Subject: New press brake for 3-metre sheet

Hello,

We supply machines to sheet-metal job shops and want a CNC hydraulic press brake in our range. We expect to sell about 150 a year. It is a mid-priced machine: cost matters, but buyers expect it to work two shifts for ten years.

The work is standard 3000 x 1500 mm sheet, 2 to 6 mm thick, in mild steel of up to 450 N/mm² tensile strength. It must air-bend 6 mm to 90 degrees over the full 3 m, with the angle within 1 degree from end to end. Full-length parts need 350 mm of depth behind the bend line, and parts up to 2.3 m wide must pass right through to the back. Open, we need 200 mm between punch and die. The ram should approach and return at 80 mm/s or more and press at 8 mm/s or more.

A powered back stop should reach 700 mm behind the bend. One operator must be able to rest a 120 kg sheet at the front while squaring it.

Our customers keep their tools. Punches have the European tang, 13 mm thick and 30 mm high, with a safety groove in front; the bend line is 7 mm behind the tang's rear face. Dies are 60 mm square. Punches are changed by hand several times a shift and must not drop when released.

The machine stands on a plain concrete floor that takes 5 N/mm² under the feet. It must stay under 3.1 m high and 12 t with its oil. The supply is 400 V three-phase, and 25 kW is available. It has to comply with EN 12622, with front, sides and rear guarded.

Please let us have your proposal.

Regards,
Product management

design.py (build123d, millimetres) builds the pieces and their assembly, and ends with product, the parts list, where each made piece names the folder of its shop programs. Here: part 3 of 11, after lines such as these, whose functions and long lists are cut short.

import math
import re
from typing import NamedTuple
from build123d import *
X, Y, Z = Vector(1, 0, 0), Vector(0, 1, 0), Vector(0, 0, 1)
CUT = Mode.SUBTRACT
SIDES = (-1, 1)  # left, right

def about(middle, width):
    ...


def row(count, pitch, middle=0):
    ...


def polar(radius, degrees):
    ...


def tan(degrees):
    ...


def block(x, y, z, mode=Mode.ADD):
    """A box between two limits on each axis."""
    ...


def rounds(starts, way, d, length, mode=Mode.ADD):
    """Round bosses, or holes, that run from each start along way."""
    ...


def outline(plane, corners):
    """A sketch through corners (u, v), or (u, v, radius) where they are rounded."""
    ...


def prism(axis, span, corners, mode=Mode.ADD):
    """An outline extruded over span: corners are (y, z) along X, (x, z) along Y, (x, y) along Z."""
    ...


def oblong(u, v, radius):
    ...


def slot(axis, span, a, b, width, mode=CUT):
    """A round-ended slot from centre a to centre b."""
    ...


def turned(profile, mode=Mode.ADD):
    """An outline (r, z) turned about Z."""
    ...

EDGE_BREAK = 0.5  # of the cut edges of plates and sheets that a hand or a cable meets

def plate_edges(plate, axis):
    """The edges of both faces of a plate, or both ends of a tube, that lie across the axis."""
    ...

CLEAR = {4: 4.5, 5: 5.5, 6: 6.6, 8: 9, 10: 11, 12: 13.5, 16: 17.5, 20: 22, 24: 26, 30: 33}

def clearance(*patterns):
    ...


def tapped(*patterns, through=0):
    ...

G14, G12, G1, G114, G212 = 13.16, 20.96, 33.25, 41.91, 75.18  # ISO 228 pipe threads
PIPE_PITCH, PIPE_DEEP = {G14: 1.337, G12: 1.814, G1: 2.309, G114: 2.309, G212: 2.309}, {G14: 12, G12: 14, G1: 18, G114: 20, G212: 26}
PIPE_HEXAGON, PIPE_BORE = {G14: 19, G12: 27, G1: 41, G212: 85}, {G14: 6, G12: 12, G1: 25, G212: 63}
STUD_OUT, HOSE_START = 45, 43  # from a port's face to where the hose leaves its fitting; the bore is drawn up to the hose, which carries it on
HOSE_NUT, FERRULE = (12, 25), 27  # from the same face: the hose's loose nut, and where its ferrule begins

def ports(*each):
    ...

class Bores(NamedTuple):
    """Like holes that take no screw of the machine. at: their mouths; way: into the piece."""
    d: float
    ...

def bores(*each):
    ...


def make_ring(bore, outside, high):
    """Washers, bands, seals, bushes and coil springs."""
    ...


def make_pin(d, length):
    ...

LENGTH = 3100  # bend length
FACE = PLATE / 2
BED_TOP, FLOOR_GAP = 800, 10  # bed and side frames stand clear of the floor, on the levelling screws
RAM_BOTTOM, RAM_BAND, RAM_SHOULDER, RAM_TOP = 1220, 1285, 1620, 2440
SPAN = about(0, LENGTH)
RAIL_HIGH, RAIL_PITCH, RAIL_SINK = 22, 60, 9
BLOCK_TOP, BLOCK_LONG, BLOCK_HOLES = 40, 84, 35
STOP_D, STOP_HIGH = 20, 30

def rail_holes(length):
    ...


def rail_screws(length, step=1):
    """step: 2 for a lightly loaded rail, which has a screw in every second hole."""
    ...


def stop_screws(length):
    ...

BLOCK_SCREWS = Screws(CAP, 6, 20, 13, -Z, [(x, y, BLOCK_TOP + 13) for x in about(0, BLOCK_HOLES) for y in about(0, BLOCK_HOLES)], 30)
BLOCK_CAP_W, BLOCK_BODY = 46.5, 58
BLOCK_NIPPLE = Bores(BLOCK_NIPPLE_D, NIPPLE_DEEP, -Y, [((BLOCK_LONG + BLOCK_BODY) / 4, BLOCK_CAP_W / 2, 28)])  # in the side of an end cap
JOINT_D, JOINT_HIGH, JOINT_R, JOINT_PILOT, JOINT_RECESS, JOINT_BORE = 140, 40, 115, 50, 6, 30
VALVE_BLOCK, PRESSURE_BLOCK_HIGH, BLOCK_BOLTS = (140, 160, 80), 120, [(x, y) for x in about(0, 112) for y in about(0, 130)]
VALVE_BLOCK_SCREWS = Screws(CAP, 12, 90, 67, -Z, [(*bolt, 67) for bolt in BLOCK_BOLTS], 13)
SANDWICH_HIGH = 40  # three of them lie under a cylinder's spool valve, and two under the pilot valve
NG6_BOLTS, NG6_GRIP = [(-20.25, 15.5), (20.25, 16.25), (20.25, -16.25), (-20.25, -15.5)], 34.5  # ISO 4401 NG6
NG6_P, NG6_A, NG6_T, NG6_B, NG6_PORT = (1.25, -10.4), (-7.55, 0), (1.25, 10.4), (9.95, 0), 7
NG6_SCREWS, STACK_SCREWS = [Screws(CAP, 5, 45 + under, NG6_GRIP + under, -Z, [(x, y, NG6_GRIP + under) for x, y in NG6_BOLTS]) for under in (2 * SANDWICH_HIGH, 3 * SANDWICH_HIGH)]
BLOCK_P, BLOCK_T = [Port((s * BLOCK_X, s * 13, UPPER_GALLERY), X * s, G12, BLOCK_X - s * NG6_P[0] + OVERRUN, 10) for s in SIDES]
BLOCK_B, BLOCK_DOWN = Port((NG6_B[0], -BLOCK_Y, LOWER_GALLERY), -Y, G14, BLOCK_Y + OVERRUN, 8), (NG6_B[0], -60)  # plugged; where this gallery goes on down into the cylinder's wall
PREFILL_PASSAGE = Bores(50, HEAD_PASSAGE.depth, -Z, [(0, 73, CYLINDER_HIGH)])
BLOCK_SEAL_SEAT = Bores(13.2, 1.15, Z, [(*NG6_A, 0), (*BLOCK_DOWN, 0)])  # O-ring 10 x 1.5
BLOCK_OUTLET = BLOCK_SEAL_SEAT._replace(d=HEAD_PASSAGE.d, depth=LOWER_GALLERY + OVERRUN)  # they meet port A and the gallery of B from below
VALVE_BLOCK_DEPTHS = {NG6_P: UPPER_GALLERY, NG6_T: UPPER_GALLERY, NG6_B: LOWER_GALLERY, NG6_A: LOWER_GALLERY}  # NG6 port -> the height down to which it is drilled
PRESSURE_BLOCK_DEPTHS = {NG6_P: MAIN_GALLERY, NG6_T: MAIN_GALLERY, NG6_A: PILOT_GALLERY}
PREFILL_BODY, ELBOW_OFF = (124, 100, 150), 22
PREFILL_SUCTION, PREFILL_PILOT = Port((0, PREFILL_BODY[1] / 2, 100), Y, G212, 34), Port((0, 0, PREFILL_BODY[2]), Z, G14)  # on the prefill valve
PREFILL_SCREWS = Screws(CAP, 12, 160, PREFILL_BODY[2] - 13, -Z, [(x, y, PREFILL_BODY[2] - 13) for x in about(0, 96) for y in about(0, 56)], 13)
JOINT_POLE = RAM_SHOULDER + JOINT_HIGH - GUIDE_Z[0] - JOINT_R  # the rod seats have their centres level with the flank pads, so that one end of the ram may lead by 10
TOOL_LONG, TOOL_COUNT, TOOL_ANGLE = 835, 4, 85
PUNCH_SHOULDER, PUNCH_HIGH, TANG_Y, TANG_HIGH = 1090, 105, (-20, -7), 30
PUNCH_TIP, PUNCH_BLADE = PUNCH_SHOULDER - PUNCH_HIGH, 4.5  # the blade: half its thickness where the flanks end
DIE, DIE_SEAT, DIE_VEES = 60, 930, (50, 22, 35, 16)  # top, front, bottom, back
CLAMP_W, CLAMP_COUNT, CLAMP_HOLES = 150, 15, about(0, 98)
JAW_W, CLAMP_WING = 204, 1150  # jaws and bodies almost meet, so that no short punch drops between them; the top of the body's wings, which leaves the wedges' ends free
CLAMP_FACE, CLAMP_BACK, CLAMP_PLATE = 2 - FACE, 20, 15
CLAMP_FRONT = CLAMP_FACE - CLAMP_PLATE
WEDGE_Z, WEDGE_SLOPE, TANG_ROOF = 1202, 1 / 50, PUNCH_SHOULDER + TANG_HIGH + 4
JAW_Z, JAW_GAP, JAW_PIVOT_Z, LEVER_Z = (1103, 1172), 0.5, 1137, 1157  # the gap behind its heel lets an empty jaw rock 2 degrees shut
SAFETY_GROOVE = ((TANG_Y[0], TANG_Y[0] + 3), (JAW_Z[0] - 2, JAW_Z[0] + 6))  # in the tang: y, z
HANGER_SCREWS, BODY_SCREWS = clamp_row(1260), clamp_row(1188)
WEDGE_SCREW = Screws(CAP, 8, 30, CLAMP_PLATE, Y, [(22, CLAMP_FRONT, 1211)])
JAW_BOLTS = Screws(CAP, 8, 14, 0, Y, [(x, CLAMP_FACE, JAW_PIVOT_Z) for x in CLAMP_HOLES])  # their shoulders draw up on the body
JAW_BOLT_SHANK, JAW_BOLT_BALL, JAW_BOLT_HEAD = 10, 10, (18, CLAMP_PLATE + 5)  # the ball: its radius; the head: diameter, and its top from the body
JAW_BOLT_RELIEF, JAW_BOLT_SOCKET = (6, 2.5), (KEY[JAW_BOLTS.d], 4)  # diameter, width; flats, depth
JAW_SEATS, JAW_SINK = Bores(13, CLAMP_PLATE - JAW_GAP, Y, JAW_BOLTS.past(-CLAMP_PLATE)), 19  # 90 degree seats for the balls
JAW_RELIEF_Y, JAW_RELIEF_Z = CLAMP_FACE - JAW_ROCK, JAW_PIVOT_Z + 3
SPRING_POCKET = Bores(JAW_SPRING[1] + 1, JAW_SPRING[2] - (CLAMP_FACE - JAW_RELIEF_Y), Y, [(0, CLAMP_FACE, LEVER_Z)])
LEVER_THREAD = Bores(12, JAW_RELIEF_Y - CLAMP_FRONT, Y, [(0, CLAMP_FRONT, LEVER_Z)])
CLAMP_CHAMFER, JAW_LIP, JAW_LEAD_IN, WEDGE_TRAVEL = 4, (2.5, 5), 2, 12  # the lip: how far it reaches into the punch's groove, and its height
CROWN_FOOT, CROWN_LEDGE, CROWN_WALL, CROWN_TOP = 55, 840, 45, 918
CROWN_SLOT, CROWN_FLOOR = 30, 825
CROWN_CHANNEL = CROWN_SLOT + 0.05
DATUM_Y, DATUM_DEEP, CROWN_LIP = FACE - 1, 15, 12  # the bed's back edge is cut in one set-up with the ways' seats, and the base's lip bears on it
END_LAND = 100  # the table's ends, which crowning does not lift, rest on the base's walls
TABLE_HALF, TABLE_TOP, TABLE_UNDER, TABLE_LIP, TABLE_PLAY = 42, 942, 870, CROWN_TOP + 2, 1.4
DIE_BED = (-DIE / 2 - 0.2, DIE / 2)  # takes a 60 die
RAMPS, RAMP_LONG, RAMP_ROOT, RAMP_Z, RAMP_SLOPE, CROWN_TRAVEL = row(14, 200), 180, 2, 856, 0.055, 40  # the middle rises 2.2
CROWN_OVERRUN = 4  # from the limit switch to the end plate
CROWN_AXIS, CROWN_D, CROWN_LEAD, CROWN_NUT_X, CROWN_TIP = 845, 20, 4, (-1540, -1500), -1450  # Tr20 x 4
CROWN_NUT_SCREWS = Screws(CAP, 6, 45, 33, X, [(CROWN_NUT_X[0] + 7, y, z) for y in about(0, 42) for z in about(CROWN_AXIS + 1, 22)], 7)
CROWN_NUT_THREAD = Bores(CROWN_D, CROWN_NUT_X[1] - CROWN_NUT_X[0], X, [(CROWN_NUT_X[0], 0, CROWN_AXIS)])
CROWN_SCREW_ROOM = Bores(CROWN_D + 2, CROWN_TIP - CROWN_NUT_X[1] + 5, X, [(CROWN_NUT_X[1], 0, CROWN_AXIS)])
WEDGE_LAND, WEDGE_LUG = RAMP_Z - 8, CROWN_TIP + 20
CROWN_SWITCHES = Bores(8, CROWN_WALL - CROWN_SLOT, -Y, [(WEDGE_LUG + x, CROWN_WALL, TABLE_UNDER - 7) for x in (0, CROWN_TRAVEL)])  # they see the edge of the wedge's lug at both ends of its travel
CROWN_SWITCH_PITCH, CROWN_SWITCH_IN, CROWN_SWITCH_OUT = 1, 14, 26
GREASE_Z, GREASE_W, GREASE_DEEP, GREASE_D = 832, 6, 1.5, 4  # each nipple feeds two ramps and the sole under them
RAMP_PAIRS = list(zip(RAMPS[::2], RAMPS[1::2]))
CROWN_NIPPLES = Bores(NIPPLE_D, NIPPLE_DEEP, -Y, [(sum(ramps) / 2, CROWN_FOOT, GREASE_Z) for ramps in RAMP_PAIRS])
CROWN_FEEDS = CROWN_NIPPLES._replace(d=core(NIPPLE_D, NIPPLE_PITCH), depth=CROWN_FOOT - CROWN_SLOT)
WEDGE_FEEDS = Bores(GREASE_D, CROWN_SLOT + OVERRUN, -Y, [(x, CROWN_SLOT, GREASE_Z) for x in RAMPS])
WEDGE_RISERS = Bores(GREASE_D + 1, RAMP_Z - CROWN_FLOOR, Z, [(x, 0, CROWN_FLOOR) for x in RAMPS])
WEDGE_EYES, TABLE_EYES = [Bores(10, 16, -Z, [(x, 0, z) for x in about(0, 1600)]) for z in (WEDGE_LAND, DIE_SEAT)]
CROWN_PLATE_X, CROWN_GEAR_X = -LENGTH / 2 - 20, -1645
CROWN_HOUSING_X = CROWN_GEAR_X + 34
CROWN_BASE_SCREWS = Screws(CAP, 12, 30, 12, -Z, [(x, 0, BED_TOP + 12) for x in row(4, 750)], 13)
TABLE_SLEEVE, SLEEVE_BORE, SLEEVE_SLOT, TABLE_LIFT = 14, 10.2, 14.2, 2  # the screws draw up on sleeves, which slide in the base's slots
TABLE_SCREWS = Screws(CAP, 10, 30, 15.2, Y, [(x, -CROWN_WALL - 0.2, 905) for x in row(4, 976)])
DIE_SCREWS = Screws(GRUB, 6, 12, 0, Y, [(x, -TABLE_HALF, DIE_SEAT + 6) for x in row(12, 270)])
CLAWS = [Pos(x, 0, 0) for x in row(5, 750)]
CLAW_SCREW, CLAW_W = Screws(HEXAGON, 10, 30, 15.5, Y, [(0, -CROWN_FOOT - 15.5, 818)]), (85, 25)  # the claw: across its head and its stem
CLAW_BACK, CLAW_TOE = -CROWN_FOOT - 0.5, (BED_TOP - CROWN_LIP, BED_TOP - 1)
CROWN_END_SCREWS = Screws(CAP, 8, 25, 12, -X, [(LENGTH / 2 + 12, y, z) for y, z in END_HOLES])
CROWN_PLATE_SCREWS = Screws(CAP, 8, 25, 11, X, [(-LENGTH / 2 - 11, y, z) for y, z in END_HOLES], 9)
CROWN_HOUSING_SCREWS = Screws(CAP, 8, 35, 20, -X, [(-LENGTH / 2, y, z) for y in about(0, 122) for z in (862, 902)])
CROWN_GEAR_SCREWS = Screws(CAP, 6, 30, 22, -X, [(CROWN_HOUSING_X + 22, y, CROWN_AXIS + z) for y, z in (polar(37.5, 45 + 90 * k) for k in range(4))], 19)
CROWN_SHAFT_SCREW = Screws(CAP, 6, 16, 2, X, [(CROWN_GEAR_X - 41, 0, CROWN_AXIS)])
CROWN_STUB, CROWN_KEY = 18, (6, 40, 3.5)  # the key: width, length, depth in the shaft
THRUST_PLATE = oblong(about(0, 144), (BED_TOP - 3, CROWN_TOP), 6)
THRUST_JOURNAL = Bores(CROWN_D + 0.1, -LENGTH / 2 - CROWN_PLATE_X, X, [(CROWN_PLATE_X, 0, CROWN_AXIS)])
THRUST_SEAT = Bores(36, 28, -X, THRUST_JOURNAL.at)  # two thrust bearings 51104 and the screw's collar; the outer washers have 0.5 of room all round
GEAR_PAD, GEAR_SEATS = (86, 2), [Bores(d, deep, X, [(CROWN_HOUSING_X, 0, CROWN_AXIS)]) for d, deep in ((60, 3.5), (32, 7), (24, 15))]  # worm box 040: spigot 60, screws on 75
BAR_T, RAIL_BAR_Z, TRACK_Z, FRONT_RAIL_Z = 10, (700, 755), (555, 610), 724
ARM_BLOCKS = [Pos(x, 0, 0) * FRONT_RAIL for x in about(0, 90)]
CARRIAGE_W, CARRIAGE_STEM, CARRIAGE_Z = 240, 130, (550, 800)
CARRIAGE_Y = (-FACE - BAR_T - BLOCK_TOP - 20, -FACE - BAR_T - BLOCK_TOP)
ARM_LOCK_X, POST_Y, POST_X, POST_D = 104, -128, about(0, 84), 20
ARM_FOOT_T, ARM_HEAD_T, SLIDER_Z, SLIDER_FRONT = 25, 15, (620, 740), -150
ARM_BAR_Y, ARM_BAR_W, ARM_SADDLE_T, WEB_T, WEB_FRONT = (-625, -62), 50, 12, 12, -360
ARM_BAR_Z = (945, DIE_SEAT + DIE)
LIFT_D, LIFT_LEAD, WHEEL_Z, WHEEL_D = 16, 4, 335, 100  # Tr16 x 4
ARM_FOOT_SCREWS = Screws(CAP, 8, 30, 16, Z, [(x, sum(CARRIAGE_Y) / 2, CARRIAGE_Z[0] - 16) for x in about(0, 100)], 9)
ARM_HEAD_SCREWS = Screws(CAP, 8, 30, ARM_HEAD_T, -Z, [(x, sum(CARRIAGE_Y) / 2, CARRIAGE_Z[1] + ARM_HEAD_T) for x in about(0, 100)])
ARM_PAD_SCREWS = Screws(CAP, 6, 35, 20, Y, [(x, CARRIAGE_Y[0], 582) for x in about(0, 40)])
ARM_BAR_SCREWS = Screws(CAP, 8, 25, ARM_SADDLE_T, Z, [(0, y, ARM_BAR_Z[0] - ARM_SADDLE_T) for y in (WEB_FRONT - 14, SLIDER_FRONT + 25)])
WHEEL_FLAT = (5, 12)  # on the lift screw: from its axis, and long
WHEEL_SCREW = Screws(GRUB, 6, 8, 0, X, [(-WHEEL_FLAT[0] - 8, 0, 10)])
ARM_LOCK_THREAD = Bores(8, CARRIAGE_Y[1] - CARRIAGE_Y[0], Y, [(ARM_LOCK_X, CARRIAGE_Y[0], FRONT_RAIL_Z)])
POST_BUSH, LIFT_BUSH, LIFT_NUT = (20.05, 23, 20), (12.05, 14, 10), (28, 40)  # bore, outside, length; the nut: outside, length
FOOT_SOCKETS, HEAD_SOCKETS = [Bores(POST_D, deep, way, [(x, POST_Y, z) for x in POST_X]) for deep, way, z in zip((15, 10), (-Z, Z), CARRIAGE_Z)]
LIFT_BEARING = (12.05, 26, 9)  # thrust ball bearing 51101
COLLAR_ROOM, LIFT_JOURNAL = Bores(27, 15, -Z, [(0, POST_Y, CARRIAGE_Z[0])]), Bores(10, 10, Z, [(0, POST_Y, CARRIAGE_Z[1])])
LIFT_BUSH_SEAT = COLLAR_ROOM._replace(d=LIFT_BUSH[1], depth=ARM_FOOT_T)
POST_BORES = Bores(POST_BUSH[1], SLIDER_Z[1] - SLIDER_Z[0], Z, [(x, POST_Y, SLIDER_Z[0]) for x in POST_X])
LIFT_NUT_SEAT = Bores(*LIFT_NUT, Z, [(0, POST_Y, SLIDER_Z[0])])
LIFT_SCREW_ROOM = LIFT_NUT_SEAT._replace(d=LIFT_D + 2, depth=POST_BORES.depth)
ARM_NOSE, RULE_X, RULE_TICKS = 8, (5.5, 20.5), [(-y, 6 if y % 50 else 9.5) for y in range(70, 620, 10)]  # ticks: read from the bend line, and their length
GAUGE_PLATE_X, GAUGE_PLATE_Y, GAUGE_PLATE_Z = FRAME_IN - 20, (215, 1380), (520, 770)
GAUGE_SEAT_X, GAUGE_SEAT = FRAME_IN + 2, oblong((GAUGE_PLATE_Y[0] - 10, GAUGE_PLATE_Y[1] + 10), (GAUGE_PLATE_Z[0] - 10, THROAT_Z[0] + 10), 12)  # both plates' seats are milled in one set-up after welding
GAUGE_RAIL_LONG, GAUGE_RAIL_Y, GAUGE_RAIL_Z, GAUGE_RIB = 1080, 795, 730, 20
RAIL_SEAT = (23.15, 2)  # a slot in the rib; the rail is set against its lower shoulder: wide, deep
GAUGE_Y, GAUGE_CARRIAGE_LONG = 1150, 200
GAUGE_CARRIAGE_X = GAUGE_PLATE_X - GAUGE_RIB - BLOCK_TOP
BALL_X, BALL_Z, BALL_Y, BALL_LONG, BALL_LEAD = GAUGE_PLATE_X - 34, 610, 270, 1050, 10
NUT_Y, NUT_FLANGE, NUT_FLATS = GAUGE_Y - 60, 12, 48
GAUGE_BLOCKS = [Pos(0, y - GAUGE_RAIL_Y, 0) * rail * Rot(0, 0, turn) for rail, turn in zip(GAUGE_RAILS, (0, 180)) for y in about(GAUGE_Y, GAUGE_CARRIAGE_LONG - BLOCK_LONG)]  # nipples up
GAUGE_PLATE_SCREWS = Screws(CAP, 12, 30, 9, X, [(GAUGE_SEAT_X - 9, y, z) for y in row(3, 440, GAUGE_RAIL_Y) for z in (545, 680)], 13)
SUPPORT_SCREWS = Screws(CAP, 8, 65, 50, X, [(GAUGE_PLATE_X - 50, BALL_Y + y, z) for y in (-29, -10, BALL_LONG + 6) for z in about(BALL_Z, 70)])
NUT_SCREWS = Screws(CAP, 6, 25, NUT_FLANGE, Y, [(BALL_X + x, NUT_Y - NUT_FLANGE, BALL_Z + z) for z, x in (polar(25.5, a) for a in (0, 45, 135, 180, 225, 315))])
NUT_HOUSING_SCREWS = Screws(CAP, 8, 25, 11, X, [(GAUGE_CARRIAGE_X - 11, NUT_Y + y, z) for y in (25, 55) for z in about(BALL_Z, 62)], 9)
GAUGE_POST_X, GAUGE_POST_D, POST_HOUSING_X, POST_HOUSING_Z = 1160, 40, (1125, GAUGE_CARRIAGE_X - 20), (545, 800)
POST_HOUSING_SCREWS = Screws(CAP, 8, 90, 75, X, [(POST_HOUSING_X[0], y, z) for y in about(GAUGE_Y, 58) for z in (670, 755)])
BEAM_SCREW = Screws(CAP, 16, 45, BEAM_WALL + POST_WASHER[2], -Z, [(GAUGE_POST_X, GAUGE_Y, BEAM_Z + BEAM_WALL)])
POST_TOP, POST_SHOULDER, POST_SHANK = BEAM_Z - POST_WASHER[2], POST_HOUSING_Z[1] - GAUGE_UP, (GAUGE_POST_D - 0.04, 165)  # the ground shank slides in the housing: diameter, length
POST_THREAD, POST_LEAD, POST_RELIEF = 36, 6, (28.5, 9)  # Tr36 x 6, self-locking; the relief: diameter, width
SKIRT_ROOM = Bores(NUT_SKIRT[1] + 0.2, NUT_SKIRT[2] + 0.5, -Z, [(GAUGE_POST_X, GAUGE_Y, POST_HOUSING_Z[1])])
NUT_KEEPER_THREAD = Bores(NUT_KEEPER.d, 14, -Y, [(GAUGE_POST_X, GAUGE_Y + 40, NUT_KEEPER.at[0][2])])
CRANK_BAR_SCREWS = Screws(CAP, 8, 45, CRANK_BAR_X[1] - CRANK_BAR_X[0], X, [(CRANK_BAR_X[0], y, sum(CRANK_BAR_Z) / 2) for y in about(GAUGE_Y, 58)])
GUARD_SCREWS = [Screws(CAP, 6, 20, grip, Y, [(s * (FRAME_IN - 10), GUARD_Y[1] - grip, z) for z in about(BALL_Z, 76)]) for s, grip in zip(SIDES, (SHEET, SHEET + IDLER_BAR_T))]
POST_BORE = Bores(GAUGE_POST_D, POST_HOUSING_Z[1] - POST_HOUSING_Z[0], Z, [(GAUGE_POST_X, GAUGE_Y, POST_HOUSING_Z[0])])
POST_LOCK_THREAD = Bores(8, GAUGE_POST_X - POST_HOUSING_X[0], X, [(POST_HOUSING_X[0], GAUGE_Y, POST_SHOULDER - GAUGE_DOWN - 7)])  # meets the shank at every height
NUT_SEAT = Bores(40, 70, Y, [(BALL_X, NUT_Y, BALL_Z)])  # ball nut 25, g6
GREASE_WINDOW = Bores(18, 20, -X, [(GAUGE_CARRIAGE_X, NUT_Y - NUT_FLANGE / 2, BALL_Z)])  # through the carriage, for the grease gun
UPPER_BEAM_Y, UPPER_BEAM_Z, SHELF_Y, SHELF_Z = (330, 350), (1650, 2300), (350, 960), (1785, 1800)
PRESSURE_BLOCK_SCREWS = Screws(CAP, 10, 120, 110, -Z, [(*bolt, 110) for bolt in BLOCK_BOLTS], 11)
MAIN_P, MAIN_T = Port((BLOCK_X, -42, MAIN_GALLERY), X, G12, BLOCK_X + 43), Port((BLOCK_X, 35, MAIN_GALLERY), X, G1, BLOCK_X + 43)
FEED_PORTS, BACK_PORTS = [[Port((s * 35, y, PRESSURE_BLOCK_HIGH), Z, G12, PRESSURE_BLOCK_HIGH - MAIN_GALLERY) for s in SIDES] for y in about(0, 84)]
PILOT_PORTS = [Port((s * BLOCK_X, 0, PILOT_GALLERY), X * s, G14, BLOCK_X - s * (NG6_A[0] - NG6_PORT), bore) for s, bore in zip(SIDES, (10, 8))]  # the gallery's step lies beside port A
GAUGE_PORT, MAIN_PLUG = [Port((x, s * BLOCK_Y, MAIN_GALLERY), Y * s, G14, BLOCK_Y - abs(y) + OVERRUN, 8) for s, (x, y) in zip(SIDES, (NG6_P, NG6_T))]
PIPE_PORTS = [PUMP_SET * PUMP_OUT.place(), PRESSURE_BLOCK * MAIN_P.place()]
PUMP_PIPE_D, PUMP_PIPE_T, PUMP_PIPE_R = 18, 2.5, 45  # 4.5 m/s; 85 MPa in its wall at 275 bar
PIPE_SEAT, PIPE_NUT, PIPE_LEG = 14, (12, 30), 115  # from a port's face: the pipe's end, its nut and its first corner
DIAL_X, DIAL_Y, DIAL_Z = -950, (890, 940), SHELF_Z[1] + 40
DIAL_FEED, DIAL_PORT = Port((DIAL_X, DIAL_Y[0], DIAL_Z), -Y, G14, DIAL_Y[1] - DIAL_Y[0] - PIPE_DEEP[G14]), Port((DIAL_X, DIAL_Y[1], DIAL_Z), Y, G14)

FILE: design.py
def joint_sphere(count=27, beyond=0):
    """Points of the spherical face under a rod, from its bore to its rim."""
    across = (JOINT_D - JOINT_BORE) / 2 + 2 * beyond
    return [(r, JOINT_POLE + JOINT_R - math.sqrt(JOINT_R ** 2 - r ** 2)) for r in row(count, across / (count - 1), (JOINT_D + JOINT_BORE) / 4)]


def make_rod_joint(ball):
    """The two halves of the spherical seat under a rod, from the rod's end to the ram's shoulder."""
    sphere, pilot, (flat, way) = joint_sphere(3), JOINT_PILOT / 2 - 0.05, (JOINT_HIGH, 1) if ball else (0, -1)
    end = flat + way * (JOINT_RECESS - 1)
    rest = [(JOINT_D / 2, flat - way), (JOINT_D / 2 - 1, flat), (pilot, flat), (pilot, end - way * 0.8), (pilot - 0.8, end), (JOINT_BORE / 2, end)]
    with BuildPart() as half:
        with BuildSketch(Plane.XZ):
            with BuildLine():
                ThreePointArc(*sphere)
                Polyline(sphere[-1], *rest, sphere[0])
            make_face()
        revolve(axis=Axis.Z)
    return half.part


def ng6_passages(high, depths):
    return [Bores(NG6_PORT, high - z, -Z, [(*port, high)]) for port, z in depths.items()]


def manifold(high, screws, depths):
    """A steel block with an NG6 face on top."""
    block(about(0, VALVE_BLOCK[0]), about(0, VALVE_BLOCK[1]), (0, high))
    clearance(screws)
    tapped(NG6_SCREWS.on(Pos(0, 0, high)))
    bores(*ng6_passages(high, depths))


def make_valve_block():
    with BuildPart() as valve_block:
        manifold(VALVE_BLOCK[2], VALVE_BLOCK_SCREWS, VALVE_BLOCK_DEPTHS)
        ports(BLOCK_P, BLOCK_T, BLOCK_B)
        bores(BLOCK_OUTLET, BLOCK_SEAL_SEAT)
    return valve_block.part


def make_pressure_block():
    with BuildPart() as pressure_block:
        manifold(PRESSURE_BLOCK_HIGH, PRESSURE_BLOCK_SCREWS, PRESSURE_BLOCK_DEPTHS)
        ports(MAIN_P, MAIN_T, GAUGE_PORT, MAIN_PLUG, *FEED_PORTS, *BACK_PORTS, *PILOT_PORTS)
    return pressure_block.part


COIL_PLUG, SWITCH_PLUG = (-82, 48, SANDWICH_HIGH / 2), (-131, 30, SANDWICH_HIGH / 2)  # where a sandwich valve's leads leave it


def position_switch():
    block(about(SWITCH_PLUG[0], 22), about(0, 30), about(SWITCH_PLUG[2], 30))
    rounds([SWITCH_PLUG], -Y, 14, SWITCH_PLUG[1])


def make_sandwich_valve(solenoid=False, setting=False, switch=False):
    """An NG6 plate with cartridges in its ends: a solenoid toward -x, beyond it the switch that watches its poppet, and a setting screw toward +x."""
    half, middle = 45, SANDWICH_HIGH / 2
    with BuildPart() as valve:
        block((-half, half), about(0, 46), (0, SANDWICH_HIGH))
        rounds([(*port, 0) for port in (NG6_P, NG6_A, NG6_T, NG6_B)], Z, NG6_PORT, SANDWICH_HIGH, CUT)
        rounds([(*bolt, 0) for bolt in NG6_BOLTS], Z, CLEAR[5], SANDWICH_HIGH, CUT)
        if solenoid:
            rounds([(-half, 0, middle)], -X, 22, 75)
            rounds([(-half - 12, 0, middle)], -X, 36, 50)
            block(about(COIL_PLUG[0], 28), (0, COIL_PLUG[1]), about(middle, 28))
        if switch:
            position_switch()
        if setting:
            prism(X, (half, half + 12), [(y, z + middle) for y, z in (polar(15, 60 * k) for k in range(6))])
            rounds([(half, 0, middle)], X, 16, 48)
    return valve.part


def make_proportional_valve():
    """A spool valve with a switch beyond one solenoid, which watches the spool."""
    plain = make_spool_valve()
    with BuildPart() as valve:
        add(plain)
        rounds([(SWITCH_PLUG[0], 0, SWITCH_PLUG[2])], X, 16, 45)
        position_switch()
    return valve.part


def make_prefill_valve():
    """Flanged on the cylinder's head, over the seal that comes with it."""
    wide, deep, high = PREFILL_BODY
    with BuildPart() as valve:
        prism(Z, (0, high), oblong(about(0, wide), about(0, deep), 6))
        rounds([(0, 0, 0)], Z, PREFILL_PASSAGE.d, 30, CUT)
        ports(PREFILL_SUCTION, PREFILL_PILOT)
        clearance(PREFILL_SCREWS)
    return valve.part


def fitting_base(thread):
    crest = thread / 2 - 0.1 * (thread > G114)  # a large thread, in the middle of its tolerance
    turned([(0, -PIPE_DEEP[thread]), (crest - 1, -PIPE_DEEP[thread]), (crest, 1 - PIPE_DEEP[thread]), (crest, 0), (0, 0)])
    prism(Z, (0, 8), [polar(PIPE_HEXAGON[thread] / math.sqrt(3), 60 * k) for k in range(6)])


def union_nut(plane, flats, span):
    """A nut along the plane's normal, over the neck of its adaptor."""
    rounds([plane.origin], plane.z_dir, flats - 6, span[0])
    extrude(outline(plane.offset(span[0]), [polar(flats / math.sqrt(3), 30 + 60 * k) for k in range(6)]), amount=span[1] - span[0], dir=plane.z_dir)


def make_hose_stud(thread):
    """An adaptor, which is screwed into the port first, and the hose's end, whose loose nut draws it onto the adaptor's cone without turning the hose; drawn as one"""
    flats = PIPE_HEXAGON[thread]
    with BuildPart() as stud:
        fitting_base(thread)
        union_nut(Plane.XY, flats, HOSE_NUT)
        rounds([(0, 0, 0)], Z, flats - 6, FERRULE)
        rounds([(0, 0, FERRULE)], Z, flats - 1, STUD_OUT - FERRULE)
        rounds([(0, 0, HOSE_START)], -Z, PIPE_BORE[thread], HOSE_START + PIPE_DEEP[thread], CUT)
    return stud.part


def make_hose_elbow(thread):
    """An adjustable elbow and the hose's end with its loose nut, which leaves along x; drawn as one"""
    flats, bore = PIPE_HEXAGON[thread], PIPE_BORE[thread]
    with BuildPart() as elbow:
        fitting_base(thread)
        block(about(0, flats - 5), about(0, flats - 5), (8, ELBOW_OFF + (flats - 5) / 2))
        union_nut(Plane((0, 0, ELBOW_OFF), x_dir=Z, z_dir=X), flats, HOSE_NUT)
        rounds([(0, 0, ELBOW_OFF)], X, flats - 6, FERRULE)
        rounds([(FERRULE, 0, ELBOW_OFF)], X, flats - 1, STUD_OUT - FERRULE)
        rounds([(0, 0, -PIPE_DEEP[thread])], Z, bore, PIPE_DEEP[thread] + ELBOW_OFF + bore / 2, CUT)
        rounds([(0, 0, ELBOW_OFF)], X, bore - 1, HOSE_START, CUT)
    return elbow.part


def make_pipe_fitting():
    """A stud coupling with its nut, whose cutting ring bites into the pipe; drawn as one"""
    with BuildPart() as fitting:
        fitting_base(G12)
        union_nut(Plane.XY, 32, PIPE_NUT)
        rounds([(0, 0, PIPE_SEAT)], Z, PUMP_PIPE_D, PIPE_NUT[1] - PIPE_SEAT, CUT)
        rounds([(0, 0, PIPE_SEAT)], -Z, PIPE_BORE[G12], PIPE_SEAT + PIPE_DEEP[G12], CUT)
    return fitting.part


def pump_pipe_corners():
    pump, manifold = PIPE_PORTS
    return [(port * Pos(0, 0, out)).position for port, out in ((pump, PIPE_SEAT), (pump, PIPE_LEG), (manifold, PIPE_LEG), (manifold, PIPE_SEAT))]


def make_pump_pipe():
    """Seamless hydraulic tube from the pump to the pressure block, which both stand on the tank's lid."""
    corners = pump_pipe_corners()
    ways = [(b - a).normalized() for a, b in zip(corners, corners[1:])]
    with BuildPart() as pipe:
        with BuildLine() as path:
            start = corners[0]
            for corner, before, after in zip(corners[1:], ways, ways[1:]):
                back = PUMP_PIPE_R * tan(before.get_angle(after) / 2)
                Line(start, corner - before * back)
                start = corner + after * back
                TangentArc(corner - before * back, start, tangent=before)
            Line(start, corners[-1])
        with BuildSketch(Plane(corners[0], z_dir=ways[0])):
            Circle(PUMP_PIPE_D / 2)
            Circle(PUMP_PIPE_D / 2 - PUMP_PIPE_T, mode=CUT)
        sweep(path=path.wire())
    return pipe.part


def make_gauge_block():
    """Stands on the shelf's back edge, where the pressure gauge is read from outside the rear curtain."""
    with BuildPart() as gauge_block:
        block(about(DIAL_X, 40), DIAL_Y, (SHELF_Z[1], DIAL_Z + 20))
        ports(DIAL_FEED, DIAL_PORT)
    return gauge_block.part


def make_screw_plug(thread):
    with BuildPart() as plug:
        fitting_base(thread)
    return plug.part


def make_pressure_gauge():
    with BuildPart() as gauge:
        fitting_base(G14)
        turned([(0, 8), (7, 8), (7, 16), (31.5, 16, 3), (31.5, 46), (29, 46), (29, 44), (0, 44)])
    return gauge.part


def make_o_ring(bore, cord):
    with BuildPart() as ring:
        Torus((bore + cord) / 2, cord / 2)
    return ring.part


# ---------------------------------------------------------------- tools and clamps

def make_punch():
    tip, blade = PUNCH_TIP, PUNCH_BLADE
    flank, top = tip + blade / tan(TOOL_ANGLE / 2), PUNCH_SHOULDER + TANG_HIGH
    with BuildPart() as punch:
        prism(X, about(0, TOOL_LONG - 0.2), [(0, tip, 0.8), (blade, flank), (6, PUNCH_SHOULDER), (TANG_Y[1], PUNCH_SHOULDER), (TANG_Y[1], top), (TANG_Y[0], top), (TANG_Y[0], PUNCH_SHOULDER - 8), (-blade, flank)])
        block(about(0, TOOL_LONG), *SAFETY_GROOVE, CUT)
        block(about(0, TOOL_LONG), (TANG_Y[1] - 0.5, TANG_Y[1] + 1.5), (PUNCH_SHOULDER - 0.5, PUNCH_SHOULDER + 1.5), CUT)  # grinding relief
    return punch.part


def die_side(k):
    """A corner of the die's section, and the shoulder, root and shoulder of the vee that follows it."""
    half, vee = DIE / 2, DIE_VEES[k]
    side = [(half, half), (vee / 2, half), (0, half - vee / 2 / tan(TOOL_ANGLE / 2)), (-vee / 2, half)]
    return [(v.X, v.Y + half) for v in (Vector(p).rotate(Axis.Z, 90 * k) for p in side)]


def make_die():
    corners = [(*point, 1) if n else point for k in range(len(DIE_VEES)) for n, point in enumerate(die_side(k))]
    with BuildPart() as die:
        prism(X, about(0, TOOL_LONG - 0.2), corners)
    return die.part


def wedge_face(x):
    return x, WEDGE_Z - x * WEDGE_SLOPE


def make_clamp_body():
    half, wing = CLAMP_W / 2, JAW_W / 2
    with BuildPart() as body:
        prism(Y, (CLAMP_FACE, CLAMP_BACK), [(-half, PUNCH_SHOULDER), (half, PUNCH_SHOULDER), wedge_face(half), wedge_face(-half)])
        block((-wing, wing), (CLAMP_FACE, CLAMP_BACK), (PUNCH_SHOULDER, CLAMP_WING))
        block((-wing, wing), (CLAMP_FACE, TANG_Y[1]), (PUNCH_SHOULDER, TANG_ROOF), CUT)  # room for the tang
        tapped(BODY_SCREWS, JAW_BOLTS)
        bores(SPRING_POCKET)
    return body.part


def make_clamp_wedge():
    left, right = 5 - CLAMP_W / 2, CLAMP_W / 2 + 35
    with BuildPart() as wedge:
        prism(Y, (CLAMP_FACE, CLAMP_BACK), [wedge_face(left), wedge_face(right), (right, RAM_BOTTOM), (left, RAM_BOTTOM)])
        tapped(WEDGE_SCREW)
    return wedge.part


def make_clamp_plate():
    x, _, z = WEDGE_SCREW.at[0]
    with BuildPart() as plate:
        block(about(0, CLAMP_W), (CLAMP_FRONT, CLAMP_FACE), (JAW_Z[1] + 3, RAM_BAND - 5))
        chamfer(plate.edges().filter_by(Axis.X).group_by(Axis.Z)[-1].sort_by(Axis.Y)[0], CLAMP_CHAMFER)
        clearance(HANGER_SCREWS, BODY_SCREWS)
        slot(Y, (CLAMP_FRONT, CLAMP_FACE), *[(end, z) for end in about(x, WEDGE_TRAVEL)], CLEAR[8])
    return plate.part


def make_clamp_jaw():
    """Rocks on the balls of two bolts. The lever drives its top out, and so its foot onto the tang. With the lever back, its top stops on the body while the lip is still in the punch's groove, and punches slide in and out from the ram's end."""
    low, back, tang, lip, top = JAW_Z[0], CLAMP_FACE - JAW_GAP, TANG_Y[0], TANG_Y[0] + JAW_LIP[0], PUNCH_SHOULDER + TANG_HIGH
    with BuildPart() as jaw:
        prism(X, about(0, JAW_W), [(CLAMP_FRONT + CLAMP_CHAMFER, low), (lip, low), (lip, low + JAW_LIP[1]), (tang, low + JAW_LIP[1]), (tang, top + 1), (back, top + 1),
                                     (back, JAW_RELIEF_Z), (JAW_RELIEF_Y, JAW_RELIEF_Z), (JAW_RELIEF_Y, JAW_Z[1]), (CLAMP_FRONT, JAW_Z[1]), (CLAMP_FRONT, low + CLAMP_CHAMFER)])
        for s, x in zip(SIDES, about(0, JAW_W)):
            prism(Z, JAW_Z, [(x, lip), (x - s * JAW_LEAD_IN, lip), (x, lip - JAW_LEAD_IN)], CUT)
        with Locations(*JAW_SEATS.places()):
            CounterSinkHole(JAW_SEATS.d / 2, JAW_SINK / 2, JAW_SEATS.depth, 90)
        bores(LEVER_THREAD)
    return jaw.part


def make_jaw_bolt():
    """A shoulder bolt with a ball under its head; the shoulder lies at z = 0."""
    r, long, shank, (head, top), (neck, relief), (flats, deep) = JAW_BOLTS.d / 2, JAW_BOLTS.length, JAW_BOLT_SHANK / 2, JAW_BOLT_HEAD, JAW_BOLT_RELIEF, JAW_BOLT_SOCKET
    centre = CLAMP_PLATE - JAW_SINK / 2 + JAW_BOLT_BALL * math.sqrt(2)
    ball = [(u, centre - math.sqrt(JAW_BOLT_BALL ** 2 - u ** 2)) for u in (shank, (shank + head / 2) / 2, head / 2)]
    with BuildPart() as bolt:
        with BuildSketch(Plane.XZ):
            with BuildLine():
                ThreePointArc(*ball)
                Polyline(ball[-1], (head / 2, top - 1), (head / 2 - 1, top), (0, top), (0, -long), (r - 0.8, -long), (r, 0.8 - long), (r, -relief), (neck / 2, -relief), (neck / 2, 0), (shank, 0), ball[0])
            make_face()
        revolve(axis=Axis.Z)
        rounds([(0, 0, top)], -Z, flats, deep + 1, CUT)
        prism(Z, (top - deep, top), [polar((flats + 0.05) / math.sqrt(3), 60 * k) for k in range(6)], CUT)
    return bolt.part


def make_lever(d, stud, hub, reach, splay):
    """A bought clamping lever: the stud's tip at the origin, the handle along x."""
    with BuildPart() as lever:
        turned([(0, 0), (d / 2 - 1, 0), (d / 2, 1), (d / 2, stud), (hub / 2, stud), (hub / 2, stud + hub - 4), (hub / 2 - 3, stud + hub - 1), (0, stud + hub - 1)])
        way = Vector(polar(1, splay)[0], 0, polar(1, splay)[1])
        rounds([(0, 0, stud + 0.55 * hub)], way, 0.46 * hub, reach)
        fillet(lever.edges().filter_by(GeomType.CIRCLE).sort_by(Axis.X)[-1], 0.15 * hub)
    return lever.part


# ---------------------------------------------------------------- crowning table

def ramp(middle, x):
    """A point of the wedge ramp about middle: the ramps are steepest in the middle of the bed."""
    return middle + x, RAMP_Z - x * RAMP_SLOPE * (1 - (middle / (LENGTH / 2)) ** 2)

def make_crowning_base():
    half = [(CROWN_FOOT, BED_TOP), (CROWN_FOOT, CROWN_LEDGE), (CROWN_WALL, CROWN_LEDGE), (CROWN_WALL, TABLE_LIP), (CROWN_CHANNEL, TABLE_LIP), (CROWN_CHANNEL, CROWN_FLOOR)]
    with BuildPart() as base:
        prism(X, SPAN, half + [(-y, z) for y, z in reversed(half)])
        block(about(0, LENGTH - 2 * END_LAND), about(0, 2 * CROWN_WALL), (CROWN_TOP, TABLE_LIP), CUT)
        block(SPAN, (DATUM_Y, CROWN_FOOT), (BED_TOP - CROWN_LIP, BED_TOP))
        clearance(CROWN_BASE_SCREWS)
        for x, _, z in TABLE_SCREWS.at:
            slot(Y, (-CROWN_WALL, -CROWN_SLOT), (x, z), (x, z + TABLE_LIFT), SLEEVE_SLOT)
        tapped(CROWN_END_SCREWS, CROWN_PLATE_SCREWS, *[CLAW_SCREW.on(claw) for claw in CLAWS])
        bores(CROWN_NIPPLES, CROWN_FEEDS, CROWN_SWITCHES)
    return base.part


def wedge_ramps():
    return [[ramp(x, end) for end in about(0, RAMP_LONG)] for x in RAMPS]


def wedge_top():
    """From the lug that carries the nut to the far end."""
    lug, top = WEDGE_LUG, TABLE_UNDER - 2
    ramps = [point for a, b in wedge_ramps() for point in ((a[0], WEDGE_LAND, RAMP_ROOT), a, b, (b[0], WEDGE_LAND, RAMP_ROOT))]
    return [(CROWN_NUT_X[1], top), (lug, top), (lug, WEDGE_LAND, RAMP_ROOT), *ramps, (LENGTH / 2 - CROWN_TRAVEL - CROWN_OVERRUN, WEDGE_LAND)]


def grease_grooves():
    """The side that each opens to, its floor and the centres of its ends: along the back past a nipple, and aslant over sole and ramp, where the table's pad always covers it."""
    back = [(Y, CROWN_SLOT - 2 * GREASE_DEEP, [(x, GREASE_Z) for x in ramps]) for ramps in RAMP_PAIRS]
    aslant = lambda x, half: [(x + s * half, s * (CROWN_SLOT - 10)) for s in SIDES]
    return back + [(-Z, CROWN_FLOOR + GREASE_DEEP, aslant(x, 70)) for x in RAMPS] + [(Z, RAMP_Z - 2 * GREASE_DEEP, aslant(x, 25)) for x in RAMPS]


def make_crowning_wedge():
    top = wedge_top()
    with BuildPart() as wedge:
        prism(Y, about(0, 2 * CROWN_SLOT), [(top[-1][0], CROWN_FLOOR), (top[0][0], CROWN_FLOOR), *top])
        tapped(CROWN_NUT_SCREWS)
        for side, floor, ends in grease_grooves():
            slot(Y if side is Y else Z, (floor, floor + 10 * (side.Y + side.Z)), *ends, GREASE_W)
        bores(CROWN_SCREW_ROOM, WEDGE_EYES, WEDGE_FEEDS, WEDGE_RISERS)
    return wedge.part


def make_crowning_nut():
    with BuildPart() as nut:
        prism(X, CROWN_NUT_X, oblong(about(0, 2 * CROWN_SLOT - 2), (CROWN_FLOOR + 1, TABLE_UNDER - 4), 3))
        bores(CROWN_NUT_THREAD)
        clearance(CROWN_NUT_SCREWS)
    return nut.part


def make_crowning_switch():
    """A threaded barrel with its lock nut, which lies on z = 0."""
    with BuildPart() as switch:
        rounds([(0, 0, -CROWN_SWITCH_IN)], Z, CROWN_SWITCHES.d, CROWN_SWITCH_IN + CROWN_SWITCH_OUT)
        prism(Z, (0, 4), [polar(13 / math.sqrt(3), 60 * k) for k in range(6)])
    return switch.part


def table_pads():
    return [point for x in RAMPS for point in ((x - 45, TABLE_UNDER), ramp(x, -45), ramp(x, 75), (x + 75, TABLE_UNDER))]


def make_table():
    span = about(0, LENGTH - TABLE_PLAY)
    with BuildPart() as table:
        prism(Y, about(0, 2 * CROWN_SLOT), [(span[1], TABLE_UNDER), (span[1], TABLE_LIP), (span[0], TABLE_LIP), (span[0], TABLE_UNDER), *table_pads()])
        block(span, about(0, 2 * TABLE_HALF), (TABLE_LIP, TABLE_TOP))
        block(span, DIE_BED, (DIE_SEAT, TABLE_TOP), CUT)
        tapped(TABLE_SCREWS)
        tapped(DIE_SCREWS, through=TABLE_HALF - DIE / 2)
        bores(TABLE_EYES)
    return table.part


def make_table_sleeve():
    return make_ring(SLEEVE_BORE, TABLE_SLEEVE, TABLE_SCREWS.grip)


def make_table_claw():
    """A strap whose head bears on the base and whose toe on the bed: its screw draws the base's lip against the bed's back edge."""
    front, top, head, stem = -CROWN_FOOT - CLAW_SCREW.grip, CROWN_LEDGE + 12, CLAW_W[0] / 2, CLAW_W[1] / 2
    half = [(stem, CLAW_TOE[0]), (stem, CROWN_LEDGE, 6.5), (head, CROWN_LEDGE), (head, top)]  # the cutter's radius under the head
    with BuildPart() as claw:
        prism(Y, (front, CLAW_BACK), half + [(-x, *rest) for x, *rest in reversed(half)])
        block((-head, head), (CLAW_BACK, -CROWN_WALL), (CROWN_LEDGE, top))
        block(about(0, CLAW_W[1]), (CLAW_BACK, -FACE), CLAW_TOE)
        clearance(CLAW_SCREW)
    return claw.part


def make_crowning_end():
    with BuildPart() as end:
        prism(X, (LENGTH / 2, LENGTH / 2 + CROWN_END_SCREWS.grip), oblong(about(0, 2 * CROWN_FOOT), (BED_TOP + 2, CROWN_TOP - 3), 4))
        clearance(CROWN_END_SCREWS)
    return end.part


def make_thrust_plate():
    with BuildPart() as plate:
        prism(X, (CROWN_PLATE_X, -LENGTH / 2), THRUST_PLATE)
        bores(THRUST_JOURNAL)
        clearance(CROWN_PLATE_SCREWS, CROWN_HOUSING_SCREWS)
    return plate.part


def make_thrust_housing():
    with BuildPart() as housing:
        prism(X, (CROWN_HOUSING_X + GEAR_PAD[1], CROWN_PLATE_X), THRUST_PLATE)
        rounds([(CROWN_HOUSING_X, 0, CROWN_AXIS)], X, *GEAR_PAD)
        bores(THRUST_SEAT, *GEAR_SEATS)
        clearance(CROWN_GEAR_SCREWS)
        tapped(CROWN_HOUSING_SCREWS)
    return housing.part


CROWN_COLLAR, CROWN_THREAD = (-18, -10), (20, CROWN_TIP - CROWN_PLATE_X)
CROWN_SHAFT = (CROWN_GEAR_X - CROWN_PLATE_X - 38.5, CROWN_GEAR_X - CROWN_PLATE_X + 39)


def make_crowning_screw():
    """Along z from the thrust plate's outer face, toward the wedge."""
    (low, step), tip, gear, (wide, long, deep), r = CROWN_SHAFT, CROWN_THREAD[1], CROWN_GEAR_X - CROWN_PLATE_X, CROWN_KEY, CROWN_D / 2
    with BuildPart() as screw:
        turned([(0, low), (8.5, low), (8.99, low + 1), (8.99, step), (r, step + 1), (r, CROWN_COLLAR[0]), (17, CROWN_COLLAR[0]), (17, CROWN_COLLAR[1]), (r, CROWN_COLLAR[1]), (r, tip - 2.5), (r - 2.5, tip), (0, tip)])
        slot(X, (CROWN_STUB / 2 - deep, CROWN_STUB / 2), *[(0, z) for z in about(gear, long - wide)], wide)
        rounds([(0, 0, low)], Z, CROWN_SHAFT_SCREW.d, CROWN_SHAFT_SCREW.length, CUT)
    return screw.part


def make_key(width, high, long):
    with BuildPart() as key:
        slot(X, (0, high), (0, (width - long) / 2), (0, (long - width) / 2), width, Mode.ADD)
    return key.part


# ---------------------------------------------------------------- profile rails

def rail_section(play):
    half, waist, high = 11.5 + play, 8.3 + play, RAIL_HIGH + play
    side = [(half, -play), (half, 9.9), (waist, 12.8), (waist, 15), (half, 17.6), (half, high - 1.1), (half - 1.1, high)]
    return side + [(-y, z) for y, z in reversed(side)]


def make_rail(length):
    with BuildPart() as rail:
        prism(X, about(0, length), rail_section(0))
        with Locations(*[(x, 0, RAIL_HIGH) for x in rail_holes(length)]):
            CounterBoreHole(3.5, 5.5, RAIL_SINK, RAIL_HIGH)
    return rail.part


def make_rail_stop():
    return make_ring(CLEAR[6], STOP_D, STOP_HIGH)


def make_rail_block():
    with BuildPart() as carriage:
        block(about(0, BLOCK_BODY), about(0, 48), (5.5, BLOCK_TOP))
        block(about(0, BLOCK_LONG), about(0, BLOCK_CAP_W), (5.5, BLOCK_TOP - 2))  # end caps
        prism(X, about(0, BLOCK_LONG), rail_section(0.05), CUT)
        rounds(BLOCK_SCREWS.past(BLOCK_SCREWS.grip), -Z, 6, 8, CUT)
        bores(BLOCK_NIPPLE)
    return carriage.part


# ---------------------------------------------------------------- front arms

def make_arm_carriage():
    half, stem, waist = CARRIAGE_W / 2, CARRIAGE_STEM / 2, FRONT_RAIL_Z - 32
    side = [(stem, CARRIAGE_Z[0]), (stem, waist, 12), (half, waist, 8), (half, CARRIAGE_Z[1], 8)]
    with BuildPart() as carriage:
        prism(Y, CARRIAGE_Y, side + [(-x, *rest) for x, *rest in reversed(side)])
        clearance(ARM_PAD_SCREWS, *[BLOCK_SCREWS.on(place) for place in ARM_BLOCKS])
        tapped(ARM_FOOT_SCREWS, ARM_HEAD_SCREWS)
        bores(ARM_LOCK_THREAD)
    return carriage.part


def make_arm_pad():
    with BuildPart() as pad:
        block(about(0, 100), (CARRIAGE_Y[1], -FACE - BAR_T - 0.05), about(sum(TRACK_Z) / 2, 40))
        tapped(ARM_PAD_SCREWS)
    return pad.part


def make_arm_foot():
    top = CARRIAGE_Z[0]
    with BuildPart() as foot:
        prism(Z, (top - ARM_FOOT_T, top), oblong(about(0, CARRIAGE_STEM), (SLIDER_FRONT - 2, CARRIAGE_Y[1] + 20), 6))
        bores(FOOT_SOCKETS, COLLAR_ROOM, LIFT_BUSH_SEAT)
        clearance(ARM_FOOT_SCREWS)
    return foot.part


def make_arm_head():
    low = CARRIAGE_Z[1]
    with BuildPart() as head:
        prism(Z, (low, low + ARM_HEAD_T), oblong(about(0, CARRIAGE_STEM), (SLIDER_FRONT + 4, CARRIAGE_Y[1]), 6))
        bores(HEAD_SOCKETS, LIFT_JOURNAL)
        clearance(ARM_HEAD_SCREWS)
    return head.part


def make_arm_post():
    return make_pin(POST_D, CARRIAGE_Z[1] - CARRIAGE_Z[0] + FOOT_SOCKETS.depth + HEAD_SOCKETS.depth - 0.2)


LIFT_COLLAR = (CARRIAGE_Z[0] - COLLAR_ROOM.depth + LIFT_BEARING[2], CARRIAGE_Z[0] - 0.5)
LIFT_RELIEF, LIFT_ROOT = (LIFT_COLLAR[1], LIFT_COLLAR[1] + 8), LIFT_D - LIFT_LEAD - 0.6


def make_lift_screw():
    end, high, thread, journal = WHEEL_Z - 8, CARRIAGE_Z[1], LIFT_D / 2, LIFT_JOURNAL.d / 2 - 0.04
    with BuildPart() as screw:
        turned([(0, end), (5.5, end), (5.99, end + 0.5), (5.99, LIFT_COLLAR[0]), (12, LIFT_COLLAR[0]), (12, LIFT_COLLAR[1]), (LIFT_ROOT / 2, LIFT_RELIEF[0]), (LIFT_ROOT / 2, LIFT_RELIEF[1]), (thread, LIFT_RELIEF[1]),
                (thread, high - 2), (thread - 1.5, high - 0.3), (journal, high - 0.3), (journal, high + 8.5), (journal - 0.5, high + 9), (0, high + 9)])
        block((-7, -WHEEL_FLAT[0]), about(0, 14), about(WHEEL_Z + WHEEL_SCREW.at[0][2], WHEEL_FLAT[1]), CUT)
    return screw.part


def make_lift_nut():
    r, long = LIFT_NUT[0] / 2 - 0.03, LIFT_NUT[1]  # bonded into the slider, whose shoulder takes the load
    with BuildPart() as nut:
        turned([(LIFT_D / 2, 0), (r, 0), (r, long - 2), (r - 0.5, long), (LIFT_D / 2, long)])
    return nut.part


def make_handwheel():
    rim = WHEEL_D / 2 - 6
    with BuildPart() as wheel:
        turned([(rim - 6, -6, 5), (rim + 6, -6, 5), (rim + 6, 6, 5), (rim - 6, 6, 5)])
        rounds([(0, 0, -8)], Z, 28, 26)
        for k in range(3):
            rounds([(0, 0, 0)], (*polar(1, 60 + 120 * k), 0), 8, rim)
        with Locations(Pos(rim, 0, -4) * Rot(180, 0, 0)):
            add(make_grip(16, 62))
        rounds([(0, 0, -8)], Z, 12, 26, CUT)
        rounds([(0, 0, 10)], -X, 6, 14, CUT)
    return wheel.part


def make_grip(d, long):
    with BuildPart() as grip:
        turned([(0, 0), (0.25 * d, 0), (0.3 * d, 0.15 * long), (d / 2, 0.3 * long), (d / 2, long, 0.2 * d), (0, long)])
    return grip.part


def make_arm_slider():
    with BuildPart() as slider:
        block(about(0, 124), (SLIDER_FRONT, CARRIAGE_Y[0] - 8), SLIDER_Z)
        bores(POST_BORES, LIFT_NUT_SEAT, LIFT_SCREW_ROOM)
    return slider.part


def make_arm_web():
    top, span = ARM_BAR_Z[0] - ARM_SADDLE_T, about(0, WEB_T)
    with BuildPart() as web:
        prism(X, span, [(SLIDER_FRONT, SLIDER_Z[0] + 4), (SLIDER_FRONT, top), (WEB_FRONT, top), (WEB_FRONT, 820, 60), (-295, 665, 40), (-250, 628, 30)])
        for a, b, width in (((-315, 882), (-315, 848), 50), ((-212, 872), (-212, 832), 50), ((-285, 780), (-275, 760), 36), ((-195, 757), (-195, 735), 44), ((-235, 685), (-195, 665), 32)):
            slot(X, span, a, b, width)
        chamfer(plate_edges(web, Axis.X), EDGE_BREAK)
    return web.part


def make_arm_saddle():
    with BuildPart() as saddle:
        block(about(0, ARM_BAR_W + 6), (WEB_FRONT - 28, SLIDER_FRONT + 45), (ARM_BAR_Z[0] - ARM_SADDLE_T, ARM_BAR_Z[0]))
        clearance(ARM_BAR_SCREWS)
    return saddle.part


def make_arm_bar():
    top = ARM_BAR_Z[1]
    with BuildPart() as bar:
        prism(X, about(0, ARM_BAR_W), [(ARM_BAR_Y[1], ARM_BAR_Z[0]), (ARM_BAR_Y[1], top), (ARM_BAR_Y[0], top), (ARM_BAR_Y[0], ARM_BAR_Z[0] + ARM_NOSE), (ARM_BAR_Y[0] + ARM_NOSE, ARM_BAR_Z[0])])
        prism(Y, ARM_BAR_Y, [(-13, top), (-13, top - 10), (-16, top - 10), (-16, top - 17), (0, top - 17), (0, top - 10), (-3, top - 10), (-3, top)], CUT)  # T-slot 10
        ends = plate_edges(bar, Axis.Y).filter_by_position(Axis.Z, ARM_BAR_Z[0] + 2 * ARM_NOSE, top + 1)
        chamfer(ends + bar.edges().filter_by(Axis.Y).group_by(Axis.Z)[-1], EDGE_BREAK)  # the sawn ends, and the top that the sheet slides on
        block((RULE_X[0] - 0.5, RULE_X[1] + 0.5), ARM_BAR_Y, (top - 1.2, top), CUT)  # the rule's bed
        tapped(ARM_BAR_SCREWS)
    return bar.part


def make_arm_rule():
    top = ARM_BAR_Z[1] - 0.2
    with BuildPart() as rule:
        block(RULE_X, (ARM_BAR_Y[0] + 2, ARM_BAR_Y[1] - 2), (top - 1, top))
        chamfer(rule.edges().group_by(Axis.Z)[-1], EDGE_BREAK)
        with Locations(*[(RULE_X[1] + 6 - long, y, top) for y, long in RULE_TICKS]):
            Box(12, 0.4, 0.6, mode=CUT)
    return rule.part


# ---------------------------------------------------------------- back gauge

def gauge_plate_threads(side):
    return [SUPPORT_SCREWS.side(side), GUARD_SCREWS[side > 0]]


def make_gauge_plate(side):
    with BuildPart() as plate:
        block((side * GAUGE_PLATE_X, side * GAUGE_SEAT_X), GAUGE_PLATE_Y, GAUGE_PLATE_Z)
        chamfer(plate_edges(plate, Axis.X), EDGE_BREAK)
        clearance(GAUGE_PLATE_SCREWS.side(side))
        tapped(*gauge_plate_threads(side))
    return plate.part


def make_gauge_rib():
    with BuildPart() as rib:
        block(about(0, GAUGE_RAIL_LONG), about(0, 30), (-GAUGE_RIB, RAIL_SEAT[1]))
        block(about(0, GAUGE_RAIL_LONG), about(0, RAIL_SEAT[0]), (0, RAIL_SEAT[1]), CUT)
        tapped(rail_screws(GAUGE_RAIL_LONG, 2), stop_screws(GAUGE_RAIL_LONG))
    return rib.part


def gauge_carriage_screws(side):
    return [s.side(side) for s in (NUT_HOUSING_SCREWS, *[BLOCK_SCREWS.on(place) for place in GAUGE_BLOCKS[2:]])]


def make_gauge_carriage(side):
    with BuildPart() as carriage:
        block((side * (GAUGE_CARRIAGE_X - 20), side * GAUGE_CARRIAGE_X), about(GAUGE_Y, GAUGE_CARRIAGE_LONG), (BALL_Z - 45, GAUGE_PLATE_Z[1]))
        clearance(*gauge_carriage_screws(side))
        tapped(POST_HOUSING_SCREWS.side(side), through=20)
        bores(GREASE_WINDOW.side(side))
    return carriage.part


def make_nut_housing():
    with BuildPart() as housing:
        block((GAUGE_CARRIAGE_X, GAUGE_PLATE_X - 6), (NUT_Y, NUT_Y + NUT_SEAT.depth), about(BALL_Z, 84))
        bores(NUT_SEAT)
        tapped(NUT_SCREWS, NUT_HOUSING_SCREWS)
    return housing.part


def make_post_housing():
    with BuildPart() as housing:
        block(POST_HOUSING_X, about(GAUGE_Y, 80), POST_HOUSING_Z)
        bores(POST_BORE, POST_LOCK_THREAD, SKIRT_ROOM, NUT_KEEPER_THREAD)
        clearance(POST_HOUSING_SCREWS)
        tapped(CRANK_BAR_SCREWS)
    return housing.part


def make_gauge_post():
    shank, thread, neck, end, run_out = POST_SHANK[0] / 2, POST_THREAD / 2, POST_RELIEF[0] / 2, POST_SHOULDER - POST_SHANK[1], POST_SHOULDER + POST_RELIEF[1]
    with BuildPart() as post:
        turned([(0, end), (shank - 1, end), (shank, end + 2), (shank, POST_SHOULDER), (neck, POST_SHOULDER), (neck, run_out), (thread, run_out), (thread, POST_TOP - 2), (thread - 2, POST_TOP), (0, POST_TOP)])
        tapped(BEAM_SCREW.on(Pos(-GAUGE_POST_X, -GAUGE_Y, 0)))
    return post.part
